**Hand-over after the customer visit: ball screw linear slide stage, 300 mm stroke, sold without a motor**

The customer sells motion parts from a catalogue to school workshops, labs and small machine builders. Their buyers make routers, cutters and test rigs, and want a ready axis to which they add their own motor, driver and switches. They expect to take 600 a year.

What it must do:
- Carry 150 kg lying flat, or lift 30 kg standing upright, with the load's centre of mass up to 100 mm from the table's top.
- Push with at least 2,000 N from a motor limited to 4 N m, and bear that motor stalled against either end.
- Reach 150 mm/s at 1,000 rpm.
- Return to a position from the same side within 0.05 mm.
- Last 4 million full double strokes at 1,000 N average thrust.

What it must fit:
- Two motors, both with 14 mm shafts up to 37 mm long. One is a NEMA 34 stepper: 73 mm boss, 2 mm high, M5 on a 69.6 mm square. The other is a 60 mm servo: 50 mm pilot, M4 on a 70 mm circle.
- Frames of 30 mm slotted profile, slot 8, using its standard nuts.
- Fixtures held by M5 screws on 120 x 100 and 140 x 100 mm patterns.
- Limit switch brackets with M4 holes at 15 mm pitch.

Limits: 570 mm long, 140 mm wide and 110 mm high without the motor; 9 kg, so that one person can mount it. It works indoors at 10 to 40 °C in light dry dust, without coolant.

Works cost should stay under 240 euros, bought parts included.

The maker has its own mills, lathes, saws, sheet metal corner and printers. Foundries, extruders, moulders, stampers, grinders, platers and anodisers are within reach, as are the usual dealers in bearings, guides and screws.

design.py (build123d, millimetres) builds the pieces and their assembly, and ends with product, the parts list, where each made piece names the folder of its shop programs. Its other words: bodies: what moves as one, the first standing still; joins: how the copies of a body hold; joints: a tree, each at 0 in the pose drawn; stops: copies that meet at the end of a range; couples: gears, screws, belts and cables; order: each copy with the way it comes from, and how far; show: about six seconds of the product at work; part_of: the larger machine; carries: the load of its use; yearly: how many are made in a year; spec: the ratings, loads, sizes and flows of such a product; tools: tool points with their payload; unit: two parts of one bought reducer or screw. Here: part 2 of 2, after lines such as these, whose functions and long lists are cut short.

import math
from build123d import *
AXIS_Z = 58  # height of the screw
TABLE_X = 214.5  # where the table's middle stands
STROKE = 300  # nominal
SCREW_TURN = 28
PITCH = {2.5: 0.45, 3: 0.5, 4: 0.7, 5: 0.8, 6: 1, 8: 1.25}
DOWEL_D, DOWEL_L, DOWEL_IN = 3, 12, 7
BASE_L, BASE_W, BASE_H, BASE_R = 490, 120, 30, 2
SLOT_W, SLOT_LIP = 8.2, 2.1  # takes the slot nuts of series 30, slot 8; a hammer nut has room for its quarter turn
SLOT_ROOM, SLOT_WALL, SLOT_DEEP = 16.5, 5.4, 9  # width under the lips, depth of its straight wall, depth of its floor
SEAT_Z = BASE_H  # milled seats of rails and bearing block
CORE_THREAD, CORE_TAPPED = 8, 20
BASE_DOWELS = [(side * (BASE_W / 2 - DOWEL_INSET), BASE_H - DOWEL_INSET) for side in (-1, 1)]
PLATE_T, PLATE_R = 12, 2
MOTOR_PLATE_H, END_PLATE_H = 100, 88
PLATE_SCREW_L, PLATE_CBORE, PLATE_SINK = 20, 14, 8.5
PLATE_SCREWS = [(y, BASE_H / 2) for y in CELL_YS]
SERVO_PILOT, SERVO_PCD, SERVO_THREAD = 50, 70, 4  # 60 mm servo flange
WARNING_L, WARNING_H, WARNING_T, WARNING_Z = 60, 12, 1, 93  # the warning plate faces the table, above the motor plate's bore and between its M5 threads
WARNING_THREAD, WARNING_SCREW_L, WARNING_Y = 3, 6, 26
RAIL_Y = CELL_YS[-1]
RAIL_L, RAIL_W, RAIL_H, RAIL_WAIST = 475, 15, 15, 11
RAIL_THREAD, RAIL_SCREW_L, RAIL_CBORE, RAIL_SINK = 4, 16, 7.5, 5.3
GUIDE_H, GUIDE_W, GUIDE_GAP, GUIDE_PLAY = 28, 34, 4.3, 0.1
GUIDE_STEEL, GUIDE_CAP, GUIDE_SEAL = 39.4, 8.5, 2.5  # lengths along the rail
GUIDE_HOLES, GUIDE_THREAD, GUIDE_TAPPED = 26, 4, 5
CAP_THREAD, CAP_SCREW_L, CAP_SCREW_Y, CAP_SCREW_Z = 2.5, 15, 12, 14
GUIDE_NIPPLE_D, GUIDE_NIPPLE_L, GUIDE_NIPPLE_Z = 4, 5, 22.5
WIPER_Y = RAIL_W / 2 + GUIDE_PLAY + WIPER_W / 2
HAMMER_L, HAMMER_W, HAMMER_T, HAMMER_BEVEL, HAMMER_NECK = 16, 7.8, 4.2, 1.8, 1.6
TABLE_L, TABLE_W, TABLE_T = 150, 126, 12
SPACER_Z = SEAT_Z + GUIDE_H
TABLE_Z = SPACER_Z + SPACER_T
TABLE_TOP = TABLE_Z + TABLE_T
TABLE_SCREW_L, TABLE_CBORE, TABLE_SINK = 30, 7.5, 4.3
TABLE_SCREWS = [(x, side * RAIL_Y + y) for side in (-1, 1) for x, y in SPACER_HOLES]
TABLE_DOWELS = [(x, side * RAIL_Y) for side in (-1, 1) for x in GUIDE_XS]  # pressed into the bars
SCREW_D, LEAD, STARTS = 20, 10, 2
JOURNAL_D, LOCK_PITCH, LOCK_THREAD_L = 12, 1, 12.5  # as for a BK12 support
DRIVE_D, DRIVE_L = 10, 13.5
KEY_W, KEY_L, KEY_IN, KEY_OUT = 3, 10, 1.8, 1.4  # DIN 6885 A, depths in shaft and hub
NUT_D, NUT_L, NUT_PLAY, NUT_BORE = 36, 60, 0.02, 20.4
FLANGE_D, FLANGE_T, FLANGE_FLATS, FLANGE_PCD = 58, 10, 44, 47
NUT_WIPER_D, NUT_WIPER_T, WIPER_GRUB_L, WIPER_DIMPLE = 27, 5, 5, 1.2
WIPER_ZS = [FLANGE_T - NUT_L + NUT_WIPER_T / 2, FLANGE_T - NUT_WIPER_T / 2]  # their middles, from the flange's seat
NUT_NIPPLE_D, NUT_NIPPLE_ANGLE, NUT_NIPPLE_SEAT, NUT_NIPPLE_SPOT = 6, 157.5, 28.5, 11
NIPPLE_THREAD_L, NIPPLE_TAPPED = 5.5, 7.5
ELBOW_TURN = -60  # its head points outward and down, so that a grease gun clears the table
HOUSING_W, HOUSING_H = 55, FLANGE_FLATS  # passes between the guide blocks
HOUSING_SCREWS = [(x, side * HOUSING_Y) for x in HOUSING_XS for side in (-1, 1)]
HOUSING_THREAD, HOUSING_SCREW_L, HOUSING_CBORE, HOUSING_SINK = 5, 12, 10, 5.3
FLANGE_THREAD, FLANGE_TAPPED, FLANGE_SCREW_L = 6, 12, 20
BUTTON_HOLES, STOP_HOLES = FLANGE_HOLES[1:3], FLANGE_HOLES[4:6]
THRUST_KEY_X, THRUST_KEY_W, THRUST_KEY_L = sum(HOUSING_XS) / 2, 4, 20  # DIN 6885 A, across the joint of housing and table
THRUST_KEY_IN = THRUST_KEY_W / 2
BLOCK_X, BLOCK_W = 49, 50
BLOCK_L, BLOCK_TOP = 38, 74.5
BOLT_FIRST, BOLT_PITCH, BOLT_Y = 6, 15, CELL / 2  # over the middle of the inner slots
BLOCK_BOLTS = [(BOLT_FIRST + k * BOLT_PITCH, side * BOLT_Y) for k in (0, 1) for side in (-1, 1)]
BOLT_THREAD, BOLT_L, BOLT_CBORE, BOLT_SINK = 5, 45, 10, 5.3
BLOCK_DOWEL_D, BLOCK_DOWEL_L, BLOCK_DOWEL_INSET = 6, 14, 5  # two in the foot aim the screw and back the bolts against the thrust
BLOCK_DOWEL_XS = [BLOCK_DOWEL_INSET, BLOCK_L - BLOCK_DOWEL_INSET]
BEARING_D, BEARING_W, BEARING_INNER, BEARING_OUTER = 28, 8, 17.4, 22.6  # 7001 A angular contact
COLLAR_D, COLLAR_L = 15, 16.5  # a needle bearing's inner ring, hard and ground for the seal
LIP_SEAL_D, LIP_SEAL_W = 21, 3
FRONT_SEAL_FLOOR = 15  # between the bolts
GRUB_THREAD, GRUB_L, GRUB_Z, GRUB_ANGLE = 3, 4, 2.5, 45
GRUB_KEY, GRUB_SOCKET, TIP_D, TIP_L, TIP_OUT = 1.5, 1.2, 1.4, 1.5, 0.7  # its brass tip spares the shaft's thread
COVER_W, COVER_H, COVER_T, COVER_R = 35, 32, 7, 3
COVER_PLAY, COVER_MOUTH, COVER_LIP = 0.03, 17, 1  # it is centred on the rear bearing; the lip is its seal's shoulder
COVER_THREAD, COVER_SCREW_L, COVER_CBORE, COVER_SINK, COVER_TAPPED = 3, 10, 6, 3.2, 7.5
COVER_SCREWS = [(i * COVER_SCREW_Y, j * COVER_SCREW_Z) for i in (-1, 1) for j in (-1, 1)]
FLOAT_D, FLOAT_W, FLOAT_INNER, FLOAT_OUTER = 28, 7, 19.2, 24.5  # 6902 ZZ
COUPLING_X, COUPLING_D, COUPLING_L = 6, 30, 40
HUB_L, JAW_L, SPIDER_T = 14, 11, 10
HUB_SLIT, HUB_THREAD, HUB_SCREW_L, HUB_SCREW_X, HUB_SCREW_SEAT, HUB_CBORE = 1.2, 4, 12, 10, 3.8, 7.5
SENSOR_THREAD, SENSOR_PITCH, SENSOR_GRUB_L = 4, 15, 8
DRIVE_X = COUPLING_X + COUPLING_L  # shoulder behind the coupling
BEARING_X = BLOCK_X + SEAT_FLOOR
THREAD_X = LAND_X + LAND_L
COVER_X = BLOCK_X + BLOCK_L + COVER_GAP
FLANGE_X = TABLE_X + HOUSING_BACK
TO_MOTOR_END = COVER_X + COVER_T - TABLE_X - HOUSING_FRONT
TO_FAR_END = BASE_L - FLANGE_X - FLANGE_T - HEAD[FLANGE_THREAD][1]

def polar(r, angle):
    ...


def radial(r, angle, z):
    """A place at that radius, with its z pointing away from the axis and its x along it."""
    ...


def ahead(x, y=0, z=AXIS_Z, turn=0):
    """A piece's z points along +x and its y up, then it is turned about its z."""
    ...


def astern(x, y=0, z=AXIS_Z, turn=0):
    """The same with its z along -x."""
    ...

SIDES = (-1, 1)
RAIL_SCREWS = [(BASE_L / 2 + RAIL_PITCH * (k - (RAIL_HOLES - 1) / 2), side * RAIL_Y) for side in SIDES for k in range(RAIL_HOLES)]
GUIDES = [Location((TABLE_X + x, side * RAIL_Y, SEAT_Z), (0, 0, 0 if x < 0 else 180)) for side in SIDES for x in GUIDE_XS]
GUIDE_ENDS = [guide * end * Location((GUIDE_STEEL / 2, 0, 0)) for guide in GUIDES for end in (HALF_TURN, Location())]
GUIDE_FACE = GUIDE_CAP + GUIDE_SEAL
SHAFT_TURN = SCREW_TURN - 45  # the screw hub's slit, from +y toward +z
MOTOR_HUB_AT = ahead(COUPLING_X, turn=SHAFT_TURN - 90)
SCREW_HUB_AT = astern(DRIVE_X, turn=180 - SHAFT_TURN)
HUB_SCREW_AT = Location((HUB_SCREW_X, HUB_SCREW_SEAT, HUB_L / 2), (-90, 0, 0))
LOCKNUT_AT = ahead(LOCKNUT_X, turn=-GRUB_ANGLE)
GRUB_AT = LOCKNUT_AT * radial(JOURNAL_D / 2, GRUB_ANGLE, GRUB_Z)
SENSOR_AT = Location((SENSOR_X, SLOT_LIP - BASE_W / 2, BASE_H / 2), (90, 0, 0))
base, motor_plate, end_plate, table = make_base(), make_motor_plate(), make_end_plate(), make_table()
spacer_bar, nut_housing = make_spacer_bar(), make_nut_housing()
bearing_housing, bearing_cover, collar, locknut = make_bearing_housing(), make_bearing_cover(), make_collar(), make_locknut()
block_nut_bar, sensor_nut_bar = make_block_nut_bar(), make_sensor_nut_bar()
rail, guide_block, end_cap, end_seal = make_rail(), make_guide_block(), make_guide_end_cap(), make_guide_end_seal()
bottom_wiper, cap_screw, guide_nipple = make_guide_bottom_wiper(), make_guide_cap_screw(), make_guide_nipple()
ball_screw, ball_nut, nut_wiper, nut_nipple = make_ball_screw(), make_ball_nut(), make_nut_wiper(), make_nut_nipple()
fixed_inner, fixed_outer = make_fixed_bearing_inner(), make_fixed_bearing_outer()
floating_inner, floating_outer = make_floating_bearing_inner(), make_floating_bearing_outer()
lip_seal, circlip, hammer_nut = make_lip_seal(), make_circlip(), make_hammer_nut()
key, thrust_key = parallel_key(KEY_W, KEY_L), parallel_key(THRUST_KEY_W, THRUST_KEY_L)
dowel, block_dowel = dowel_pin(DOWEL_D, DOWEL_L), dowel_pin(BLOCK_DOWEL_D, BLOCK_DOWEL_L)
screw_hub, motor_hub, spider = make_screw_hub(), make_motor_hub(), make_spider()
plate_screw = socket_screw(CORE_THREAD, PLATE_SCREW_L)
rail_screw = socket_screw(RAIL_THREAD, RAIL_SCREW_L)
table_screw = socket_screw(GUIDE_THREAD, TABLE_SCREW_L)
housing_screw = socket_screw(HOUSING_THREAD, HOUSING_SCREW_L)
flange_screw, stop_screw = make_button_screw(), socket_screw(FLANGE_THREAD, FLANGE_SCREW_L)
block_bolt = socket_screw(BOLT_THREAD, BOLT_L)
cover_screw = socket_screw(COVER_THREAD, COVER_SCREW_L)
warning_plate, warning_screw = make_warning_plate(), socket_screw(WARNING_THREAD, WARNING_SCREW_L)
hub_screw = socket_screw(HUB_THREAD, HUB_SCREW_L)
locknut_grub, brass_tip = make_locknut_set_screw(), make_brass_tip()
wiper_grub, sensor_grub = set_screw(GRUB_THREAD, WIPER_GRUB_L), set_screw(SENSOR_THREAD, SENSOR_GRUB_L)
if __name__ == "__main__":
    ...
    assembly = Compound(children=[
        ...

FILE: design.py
        ahead(0, z=WARNING_Z) * warning_plate,  # Warning plate-1
        *[ahead(WARNING_T, side * WARNING_Y, WARNING_Z) * warning_screw for side in SIDES],  # Warning screw
        *[at(x + way * (PLATE_T - PLATE_SINK), y, z) * plate_screw for at, x, way in ((astern, 0, -1), (ahead, BASE_L, 1)) for y, z in PLATE_SCREWS],  # Plate screw
        *[at(x, y, z) * dowel for at, x in ((astern, DOWEL_IN), (ahead, BASE_L - DOWEL_IN)) for y, z in BASE_DOWELS],  # Plate dowel
        SENSOR_AT * sensor_nut_bar,  # Sensor nut bar-1
        SENSOR_AT * Location((0, 0, SLOT_LIP - SLOT_DEEP + SENSOR_GRUB_L)) * sensor_grub,  # Sensor bar set screw-1

        *[Location((BASE_L / 2, side * RAIL_Y, SEAT_Z)) * rail for side in SIDES],  # Rail
        *[Location((x, y, SEAT_Z + RAIL_H - RAIL_SINK)) * rail_screw for x, y in RAIL_SCREWS],  # Rail screw
        *[Location((x, y, BASE_H - SLOT_LIP)) * hammer_nut for x, y in RAIL_SCREWS],  # Hammer nut
        *[guide * guide_block for guide in GUIDES],  # Guide block
        *[end * end_cap for end in GUIDE_ENDS],  # Guide end cap
        *[end * Location((GUIDE_CAP, 0, 0)) * end_seal for end in GUIDE_ENDS],  # Guide end seal
        *[end * ahead(GUIDE_FACE, side * CAP_SCREW_Y, CAP_SCREW_Z) * cap_screw for end in GUIDE_ENDS for side in SIDES],  # Guide cap screw
        *[guide * Location((0, side * WIPER_Y, GUIDE_GAP)) * bottom_wiper for guide in GUIDES for side in SIDES],  # Guide bottom wiper
        *[end * ahead(GUIDE_FACE, 0, GUIDE_NIPPLE_Z) * guide_nipple for end in GUIDE_ENDS[::2]],  # Guide nipple

        ahead(BLOCK_X) * bearing_housing,  # Bearing housing-1
        ahead(COVER_X) * bearing_cover,  # Bearing cover-1
        *[ahead(COVER_X + COVER_T - COVER_SINK, y, AXIS_Z + z) * cover_screw for y, z in COVER_SCREWS],  # Cover screw
        *[Location((BLOCK_X + x, y, BLOCK_TOP - BOLT_SINK)) * block_bolt for x, y in BLOCK_BOLTS],  # Block bolt
        *[Location((BLOCK_X + BOLT_FIRST + BOLT_PITCH / 2, side * BOLT_Y, BASE_H - SLOT_LIP)) * block_nut_bar for side in SIDES],  # Block nut bar
        *[Location((BLOCK_X + x, 0, SEAT_Z + DOWEL_IN - BLOCK_DOWEL_L)) * block_dowel for x in BLOCK_DOWEL_XS],  # Block dowel
        *[ahead(BEARING_X + k * BEARING_W) * fixed_outer for k in (0, 1)],  # Fixed bearing outer ring
        *[ahead(BEARING_X + k * BEARING_W) * fixed_inner for k in (0, 1)],  # Fixed bearing inner ring
        ahead(BLOCK_X + FRONT_SEAL_FLOOR - LIP_SEAL_W) * lip_seal,  # Lip seal-1
        astern(COVER_X + COVER_T - COVER_LIP) * lip_seal,  # Lip seal-2
        ahead(BEARING_X - COLLAR_L) * collar,  # Collar-1
        LOCKNUT_AT * locknut,  # Locknut-1
        GRUB_AT * locknut_grub,  # Locknut set screw-1
        GRUB_AT * brass_tip,  # Brass tip-1

        ahead(THREAD_X, turn=SHAFT_TURN) * ball_screw,  # Ball screw-1
        ahead(BASE_L) * floating_outer,  # Floating bearing outer ring-1
        ahead(BASE_L) * floating_inner,  # Floating bearing inner ring-1
        ahead(BASE_L + FLOAT_W) * circlip,  # Circlip-1
        ahead(DRIVE_X - DRIVE_L / 2, turn=SHAFT_TURN) * Location((KEY_IN - DRIVE_D / 2, 0, 0), (0, -90, 0)) * key,  # Key-1
        SCREW_HUB_AT * screw_hub,  # Screw hub-1
        MOTOR_HUB_AT * motor_hub,  # Motor hub-1
        ahead(COUPLING_X + COUPLING_L / 2, turn=SCREW_TURN) * spider,  # Spider-1
        *[hub * HUB_SCREW_AT * hub_screw for hub in (SCREW_HUB_AT, MOTOR_HUB_AT)],  # Hub screw

        ahead(FLANGE_X) * ball_nut,  # Ball nut-1
        *[ahead(FLANGE_X + z) * nut_wiper for z in WIPER_ZS],  # Nut wiper
        *[ahead(FLANGE_X) * radial(NUT_WIPER_D / 2 - WIPER_DIMPLE + WIPER_GRUB_L, 90, z) * wiper_grub for z in WIPER_ZS],  # Wiper set screw
        ahead(FLANGE_X) * radial(NUT_NIPPLE_SEAT, NUT_NIPPLE_ANGLE, FLANGE_T / 2) * Rotation(0, 0, ELBOW_TURN) * nut_nipple,  # Nut nipple-1
        ahead(FLANGE_X) * nut_housing,  # Nut housing-1
        *[ahead(FLANGE_X + FLANGE_T, y, AXIS_Z + z) * flange_screw for y, z in BUTTON_HOLES],  # Flange screw
        *[ahead(FLANGE_X + FLANGE_T, y, AXIS_Z + z) * stop_screw for y, z in STOP_HOLES],  # Stop screw
        Location((TABLE_X + THRUST_KEY_X, 0, AXIS_Z + HOUSING_H / 2 - THRUST_KEY_IN), (0, 0, 90)) * thrust_key,  # Thrust key-1
        *[Location((TABLE_X, side * RAIL_Y, SPACER_Z), (0, 0, 90 - 90 * side)) * spacer_bar for side in SIDES],  # Spacer bar
        *[Location((TABLE_X + x, y, TABLE_Z - DOWEL_IN)) * dowel for x, y in TABLE_DOWELS],  # Table dowel
        Location((TABLE_X, 0, TABLE_Z)) * table,  # Table-1
        *[Location((TABLE_X + x, y, TABLE_TOP - TABLE_SINK)) * table_screw for x, y in TABLE_SCREWS],  # Table screw
        *[Location((TABLE_X + x, y, TABLE_TOP - HOUSING_SINK)) * housing_screw for x, y in HOUSING_SCREWS],  # Housing screw
    ])


# ================================================================ product
def copies(name, last, first=1):
    return [f"{name}-{k}" for k in range(first, last + 1)]


def made(folder, finish, material="aluminium 6061-T6"):
    return {"folder": folder, "material": material, "finish": finish}


def bought(name, material, finish, grams, *threads):
    return {"bought": name, "material": material, "finish": finish, "grams": grams, **({"threads": list(threads)} if threads else {})}


def thread(male, d, start, end, pitch=None):
    return {"male": male, "d": d, "pitch": pitch or PITCH[d], "from": list(start), "to": list(end)}


def shank(d, length):
    return thread(True, d, (0, 0, 0), (0, 0, -length))


def cap_head(d, length):
    return {"bought": f"ISO4762 M{d}x{length}", "finish": "blackened steel"}


def guide_parts(k):
    """All that comes with guide block k."""
    pairs = [copy for name in ("Guide end cap", "Guide end seal", "Guide bottom wiper") for copy in copies(name, 2 * k, 2 * k - 1)]
    return [f"Guide block-{k}", f"Guide nipple-{k}", *pairs, *copies("Guide cap screw", 4 * k, 4 * k - 3)]


def put(names, way=None, travel=None):
    return {"put": names, **({"from": way, "travel": travel} if way else {})}


BLACK = "black anodised"
GUIDE = "profile rail and carriages 15, square, 475 long, 11.4 kN"
BALL_SCREW = "ball screw and nut 20 x 10, C7, two starts, ends machined, 9.77 kN dynamic, 22.5 kN static"
COUPLING = "jaw coupling 30 x 40, clamp hubs, bores 10 and 14, open-centre spider, 7.4 N m"
FIXED_BEARING = "angular contact ball bearing 7001 A, 12 x 28 x 8, 30 degrees, matched back to back, 5.8 kN dynamic, 2.98 kN static"
BRASS_TIPPED = f"set screw with brass tip M{GRUB_THREAD} x {GRUB_L}, socket {GRUB_KEY}"
HUB_TAPPED = thread(False, HUB_THREAD, (HUB_SCREW_X, -HUB_SLIT / 2, HUB_L / 2), (HUB_SCREW_X, -HUB_SCREW_X, HUB_L / 2))
NUT_PARTS = ["Ball nut-1", *copies("Nut wiper", 2), *copies("Wiper set screw", 2)]
FROM_ABOVE, FROM_MOTOR_END, FROM_FAR_END = [0, 0, 1], [-1, 0, 0], [1, 0, 0]
PAYLOAD_KG, LIFT_KG = 150, 30  # lying flat, and standing upright
THRUST = 2 * math.pi * 0.9 / LEAD  # N per N mm, at 90 % efficiency
MOTOR_TORQUE = 4000  # N mm at a stall, the most that the stage takes; lifting its load takes 600

# The stage is a bare axis: motor, driver, limit sensors, guards and cables are the user's, so it has no drives or cables.
# The screw runs back under load, so upright use needs a braked motor. The stops have no buffers: they bear a stalled motor, and limit sensors must prevent a crash at speed.
# The fixed bearings bear 9 kN along the screw at rest, four times the thrust of a stall; a stronger motor has its current limited to the stage's torque.
# Cap and button screws are class 8.8 or better and go in with thread locker: M3 1, M4 2.5, M5 5.7, M6 9.5, M8 15 N m. The locknut takes 10, its set screw 0.18.
product = {
    "name": "Ball screw linear slide stage",
    "yearly": 600,
    "pieces": {
        "Base": made("base", "anodised aluminium", "aluminium 6063-T6"),
        "Motor plate": made("motor_plate", BLACK),
        "End plate": made("end_plate", BLACK),
        "Table": made("table", BLACK),
        "Spacer bar": made("spacer_bar", "aluminium"),
        "Nut housing": made("nut_housing", BLACK),
        "Bearing housing": made("bearing_housing", "blackened steel", "steel C45"),
        "Bearing cover": made("bearing_cover", "zinc steel", "steel C45"),
        "Locknut": made("locknut", "blackened steel", "steel C45"),
        "Block nut bar": made("block_nut_bar", "zinc steel", "steel C45"),
        "Sensor nut bar": made("sensor_nut_bar", "zinc steel", "mild steel S235"),
        "Rail": bought(GUIDE, "bearing steel", "ground steel", 690),
        "Guide block": bought(
            GUIDE, "bearing steel", "blackened steel", 160,
            *[thread(False, GUIDE_THREAD, (i * GUIDE_HOLES / 2, j * GUIDE_HOLES / 2, GUIDE_H), (i * GUIDE_HOLES / 2, j * GUIDE_HOLES / 2, GUIDE_H - GUIDE_TAPPED)) for i in SIDES for j in SIDES],
            *[thread(False, CAP_THREAD, (i * GUIDE_STEEL / 2, j * CAP_SCREW_Y, CAP_SCREW_Z), (i * (GUIDE_STEEL / 2 - GUIDE_TAPPED), j * CAP_SCREW_Y, CAP_SCREW_Z)) for i in SIDES for j in SIDES],
        ),
        "Guide end cap": bought(GUIDE, "acetal (POM)", "#1c9a62 plastic", 6, thread(False, GUIDE_NIPPLE_D, (GUIDE_CAP, 0, GUIDE_NIPPLE_Z), (0, 0, GUIDE_NIPPLE_Z))),
        "Guide end seal": bought(GUIDE, "rubber NBR", "black rubber", 2),
        "Guide bottom wiper": bought(GUIDE, "rubber NBR", "black rubber", 0.3),
        "Guide cap screw": bought(GUIDE, "steel", "blackened steel", 0.7, shank(CAP_THREAD, CAP_SCREW_L)),
        "Guide nipple": bought(GUIDE, "brass", "brass", 1.2, shank(GUIDE_NIPPLE_D, GUIDE_NIPPLE_L)),
        "Ball screw": bought(
            BALL_SCREW, "bearing steel", "bright steel", 950,
            thread(True, JOURNAL_D, (0, 0, DRIVE_X - THREAD_X), (0, 0, DRIVE_X - THREAD_X + LOCK_THREAD_L), LOCK_PITCH),
        ),
        "Ball nut": bought(
            BALL_SCREW, "bearing steel", "grey steel", 380,
            thread(False, NUT_NIPPLE_D, *[(*polar(r, NUT_NIPPLE_ANGLE), FLANGE_T / 2) for r in (NUT_NIPPLE_SEAT, NUT_NIPPLE_SEAT - NIPPLE_TAPPED)]),
            *[thread(False, GRUB_THREAD, (0, outside / 2, z), (0, NUT_WIPER_D / 2, z)) for outside, z in zip((NUT_D, FLANGE_FLATS), WIPER_ZS)],
        ),
        "Wiper set screw": bought(BALL_SCREW, "steel", "blackened steel", 0.2, shank(GRUB_THREAD, WIPER_GRUB_L)),
        "Nut wiper": bought(BALL_SCREW, "acetal (POM)", "black plastic", 1),
        "Nut nipple": bought("grease nipple M6, DIN 71412 B, 45 degrees", "zinc steel", "zinc steel", 6.1, shank(NUT_NIPPLE_D, NIPPLE_THREAD_L)),
        "Fixed bearing outer ring": bought(FIXED_BEARING, "bearing steel", "ground steel", 14),
        "Fixed bearing inner ring": bought(FIXED_BEARING, "bearing steel", "ground steel", 7),
        "Collar": bought("needle bearing inner ring IR 12 x 15 x 16.5", "bearing steel", "ground steel", 8),
        "Floating bearing outer ring": {"bought": "BEARING 6902"},
        "Floating bearing inner ring": {"bought": "BEARING 6902"},
        "Lip seal": bought("rotary shaft seal G 15 x 21 x 3, nbr", "rubber NBR", "black rubber", 1.1),
        "Circlip": bought("shaft circlip DIN 471 15 x 1, groove 14.3 x 1.1", "spring steel", "blackened spring steel", 0.7),
        "Key": bought("parallel key DIN6885 A 3 x 3 x 10, steel C45", "steel C45", "bright steel", 0.66),
        "Thrust key": bought("parallel key DIN6885 A 4 x 4 x 20, steel C45", "steel C45", "bright steel", 2.4),
        "Screw hub": bought(COUPLING, "aluminium", "aluminium", 25, HUB_TAPPED),
        "Motor hub": bought(COUPLING, "aluminium", "aluminium", 24, HUB_TAPPED),
        "Spider": bought(COUPLING, "TPU", "#dd4a30 plastic", 5),
        "Hub screw": bought(COUPLING, "steel", "blackened steel", 2, shank(HUB_THREAD, HUB_SCREW_L)),
        "Hammer nut": bought("hammer nut for profile 30, slot 8, M4, steel", "mild steel", "zinc steel", 3.9, thread(False, RAIL_THREAD, (0, 0, HAMMER_NECK), (0, 0, -HAMMER_T))),
        "Plate screw": cap_head(CORE_THREAD, PLATE_SCREW_L),
        "Rail screw": cap_head(RAIL_THREAD, RAIL_SCREW_L),
        "Table screw": cap_head(GUIDE_THREAD, TABLE_SCREW_L),
        "Block bolt": cap_head(BOLT_THREAD, BOLT_L),
        "Cover screw": cap_head(COVER_THREAD, COVER_SCREW_L),
        "Warning plate": bought(f"warning plate {WARNING_L} x {WARNING_H} x {WARNING_T}, aluminium with yellow film, print: crushing of hands, run only with travel guarded", "aluminium", "#f2b705 plastic", 1.9),
        "Warning screw": cap_head(WARNING_THREAD, WARNING_SCREW_L),
        "Flange screw": {"bought": f"ISO7380 M{FLANGE_THREAD}x{FLANGE_SCREW_L}", "finish": "blackened steel"},
        "Stop screw": cap_head(FLANGE_THREAD, FLANGE_SCREW_L),
        "Housing screw": cap_head(HOUSING_THREAD, HOUSING_SCREW_L),
        "Locknut set screw": bought(BRASS_TIPPED, "steel", "blackened steel", 0.12, thread(True, GRUB_THREAD, (0, 0, TIP_OUT), (0, 0, GRUB_L))),
        "Brass tip": bought(BRASS_TIPPED, "brass", "brass", 0.02),
        "Sensor bar set screw": {"bought": f"ISO4026 M{SENSOR_THREAD}x{SENSOR_GRUB_L}"},
        "Plate dowel": {"bought": f"ISO2338 {DOWEL_D}x{DOWEL_L}"},
        "Table dowel": {"bought": f"ISO2338 {DOWEL_D}x{DOWEL_L}"},
        "Block dowel": {"bought": f"ISO2338 {BLOCK_DOWEL_D}x{BLOCK_DOWEL_L}"},
    },
    "bodies": {
        "frame": ["Base-1"],
        "screw": [
            "Ball screw-1", "Locknut-1", "Locknut set screw-1", "Brass tip-1", "Floating bearing inner ring-1", "Circlip-1", "Key-1", "Screw hub-1", "Motor hub-1", "Spider-1",
            "Collar-1", *copies("Fixed bearing inner ring", 2), *copies("Hub screw", 2),
        ],
        "carriage": [
            "Table-1", "Nut housing-1", "Thrust key-1", "Nut nipple-1", *NUT_PARTS, *copies("Spacer bar", 2), *copies("Table dowel", 4),
            *copies("Table screw", 16), *copies("Housing screw", 4), *copies("Flange screw", 2), *copies("Stop screw", 2),
            *[copy for k in range(1, 5) for copy in guide_parts(k)],
        ],
    },
    "joins": [
        *[[dowel, "Base-1", "press"] for dowel in copies("Plate dowel", 4)],
        *[[f"Table dowel-{k}", f"Spacer bar-{(k + 1) // 2}", "press"] for k in range(1, 5)],
        *[[dowel, "Table-1", "press"] for dowel in copies("Table dowel", 4)[::2]],
        *[[dowel, "Bearing housing-1", "press"] for dowel in copies("Block dowel", 2)],
        ["Lip seal-1", "Bearing housing-1", "press"],
        ["Lip seal-2", "Bearing cover-1", "press"],
        ["Circlip-1", "Ball screw-1", "snap"],
        ["Screw hub-1", "Ball screw-1", "clamp"],  # the motor hub only sticks on the spider until a motor's shaft is clamped in it
    ],
    "joints": [
        {"name": "travel", "type": "slide", "on": "frame", "moves": "carriage", "at": [TABLE_X, 0, AXIS_Z], "axis": [1, 0, 0], "range": [TO_MOTOR_END, TO_FAR_END]},
        {"name": "screw", "type": "hinge", "on": "frame", "moves": "screw", "at": [BEARING_X + BEARING_W, 0, AXIS_Z], "axis": [1, 0, 0]},
    ],
    "couples": [{"follows": "screw", "drive": "travel", "ratio": -360 / LEAD, "between": ["Ball screw-1", "Ball nut-1"], "unit": True}],
    "stops": [
        {"joint": "travel", "at": TO_MOTOR_END, "between": ["Nut housing-1", "Bearing cover-1"]},
        {"joint": "travel", "at": TO_FAR_END, "between": ["Stop screw-1", "End plate-1"]},
    ],
    "part_of": "CNC machine",
    "tools": [{"on": "Table-1", "at": [TABLE_X, 0, TABLE_TOP], "payload_kg": PAYLOAD_KG}],
    "carries": [{"on": ["Table-1"], "newtons": round(PAYLOAD_KG * 9.81)}],
    # Every screw but the table's is tightened at its step.
    "order": [
        put(["Base-1"]),
        put(copies("Plate dowel", 2), FROM_MOTOR_END, 15),
        put(copies("Plate dowel", 4, 3), FROM_FAR_END, 15),
        put(copies("Hammer nut", 16), FROM_FAR_END, BASE_L),
        put(copies("Block nut bar", 2), FROM_MOTOR_END, 90),
        put(["Sensor nut bar-1"], FROM_FAR_END, 80),
        put(["Sensor bar set screw-1"], [0, -1, 0], 15),
        put(copies("Rail", 2), FROM_ABOVE, 30),  # each is clamped against its rib while its screws are tightened, from the middle outward
        put(copies("Rail screw", 16), FROM_ABOVE, 30),
        *[put(guide_parts(k), FROM_FAR_END, 360) for k in range(1, 5)],
        {"group": "bearing block", "steps": [
            put(["Bearing housing-1"]),
            put(copies("Block dowel", 2), [0, 0, -1], 15),
            put(["Lip seal-1"], FROM_MOTOR_END, 20),
            put(["Fixed bearing outer ring-1", "Fixed bearing inner ring-1"], FROM_FAR_END, 25),
            put(["Fixed bearing outer ring-2", "Fixed bearing inner ring-2"], FROM_FAR_END, 25),
            {"group": "sealed cover", "steps": [put(["Bearing cover-1"]), put(["Lip seal-2"], FROM_MOTOR_END, 10)]},
            put(["@sealed cover"], FROM_FAR_END, 15),
            put(copies("Cover screw", 4), FROM_FAR_END, 20),
        ]},
        put(["@bearing block"], FROM_ABOVE, 30),
        put(copies("Block bolt", 4), FROM_ABOVE, 55),
        {"group": "table", "steps": [
            put(["Nut housing-1"]),
            put(["Thrust key-1"], FROM_ABOVE, 10),
            put(["Table-1"], FROM_ABOVE, 20),
            put(copies("Housing screw", 4), FROM_ABOVE, 30),
            *[{"group": f"dowelled bar {k}", "steps": [put([f"Spacer bar-{k}"]), put(copies("Table dowel", 2 * k, 2 * k - 1), FROM_ABOVE, 15)]} for k in (1, 2)],
            *[put([f"@dowelled bar {k}"], [0, 0, -1], 30) for k in (1, 2)],
        ]},
        put(["@table"], FROM_ABOVE, 50),  # its lips go down over the guide blocks, which are then pushed up to the teeth
        put(copies("Table screw", 16), FROM_ABOVE, 40),  # run down until their heads just seat, so that the table can still shift
        {"group": "screw set", "steps": [
            put(["Ball screw-1", *NUT_PARTS]),
            put(["Nut nipple-1"], [0, *polar(1, NUT_NIPPLE_ANGLE)], 15),
            put(["Floating bearing outer ring-1", "Floating bearing inner ring-1"], FROM_FAR_END, 15),
            put(["Circlip-1"], FROM_FAR_END, 10),
        ]},
        put(["@screw set"], FROM_FAR_END, 470),
        put(["Collar-1"], FROM_MOTOR_END, 50),
        put(["Locknut-1"], FROM_MOTOR_END, 30),
        put(["Locknut set screw-1", "Brass tip-1"], [0, 1, 0], 25),
        # With the carriage at the bearing block the nut takes the line of the fixed bearings; the far end is still open to the driver.
        put([*copies("Flange screw", 2), *copies("Stop screw", 2)], FROM_FAR_END, 30),
        put(["End plate-1"], FROM_FAR_END, 20),
        put(copies("Plate screw", 8, 5), FROM_FAR_END, 35),
        # The carriage is run from end to end, which squares the table to the nut; then the table's screws are tightened, the near row first.
        put(["Key-1"], [0, *polar(-1, SHAFT_TURN)], 10),
        put(["Screw hub-1", "Spider-1", "Motor hub-1", *copies("Hub screw", 2)], FROM_MOTOR_END, 20),  # the screw is turned to bring the hub's clamp screw up
        {"group": "marked motor plate", "steps": [
            put(["Motor plate-1"]),
            put(["Warning plate-1"], FROM_FAR_END, 10),
            put(copies("Warning screw", 2), FROM_FAR_END, 15),
        ]},
        put(["@marked motor plate"], FROM_MOTOR_END, 20),
        put(copies("Plate screw", 4), FROM_MOTOR_END, 35),
    ],
    "show": [
        {"move": {"travel": TO_FAR_END - LEAD}, "seconds": 1.6},
        {"move": {"travel": TO_FAR_END - LEAD - STROKE}, "seconds": 2.8},
        {"move": {"travel": 0}, "seconds": 1.4},
    ],
    "spec": {
        "size": [BASE_L + 2 * PLATE_T, TABLE_W, MOTOR_PLATE_H],
        "grams": 7600,
        "work": [{"drive": "screw", "by": "motor", "out": "travel", "travel": STROKE, "newtons": LIFT_KG * 9.81, "rated": MOTOR_TORQUE}],
        "mates": [["Motor plate-1", "NEMA 34"], ["Motor plate-1", f"PCD {SERVO_PCD}"]],
        "loads": [{"on": "Table-1", "newtons": round(MOTOR_TORQUE * THRUST), "way": [1, 0, 0]}, {"joint": "screw", "newton_metres": MOTOR_TORQUE / 1000}],
    },
}
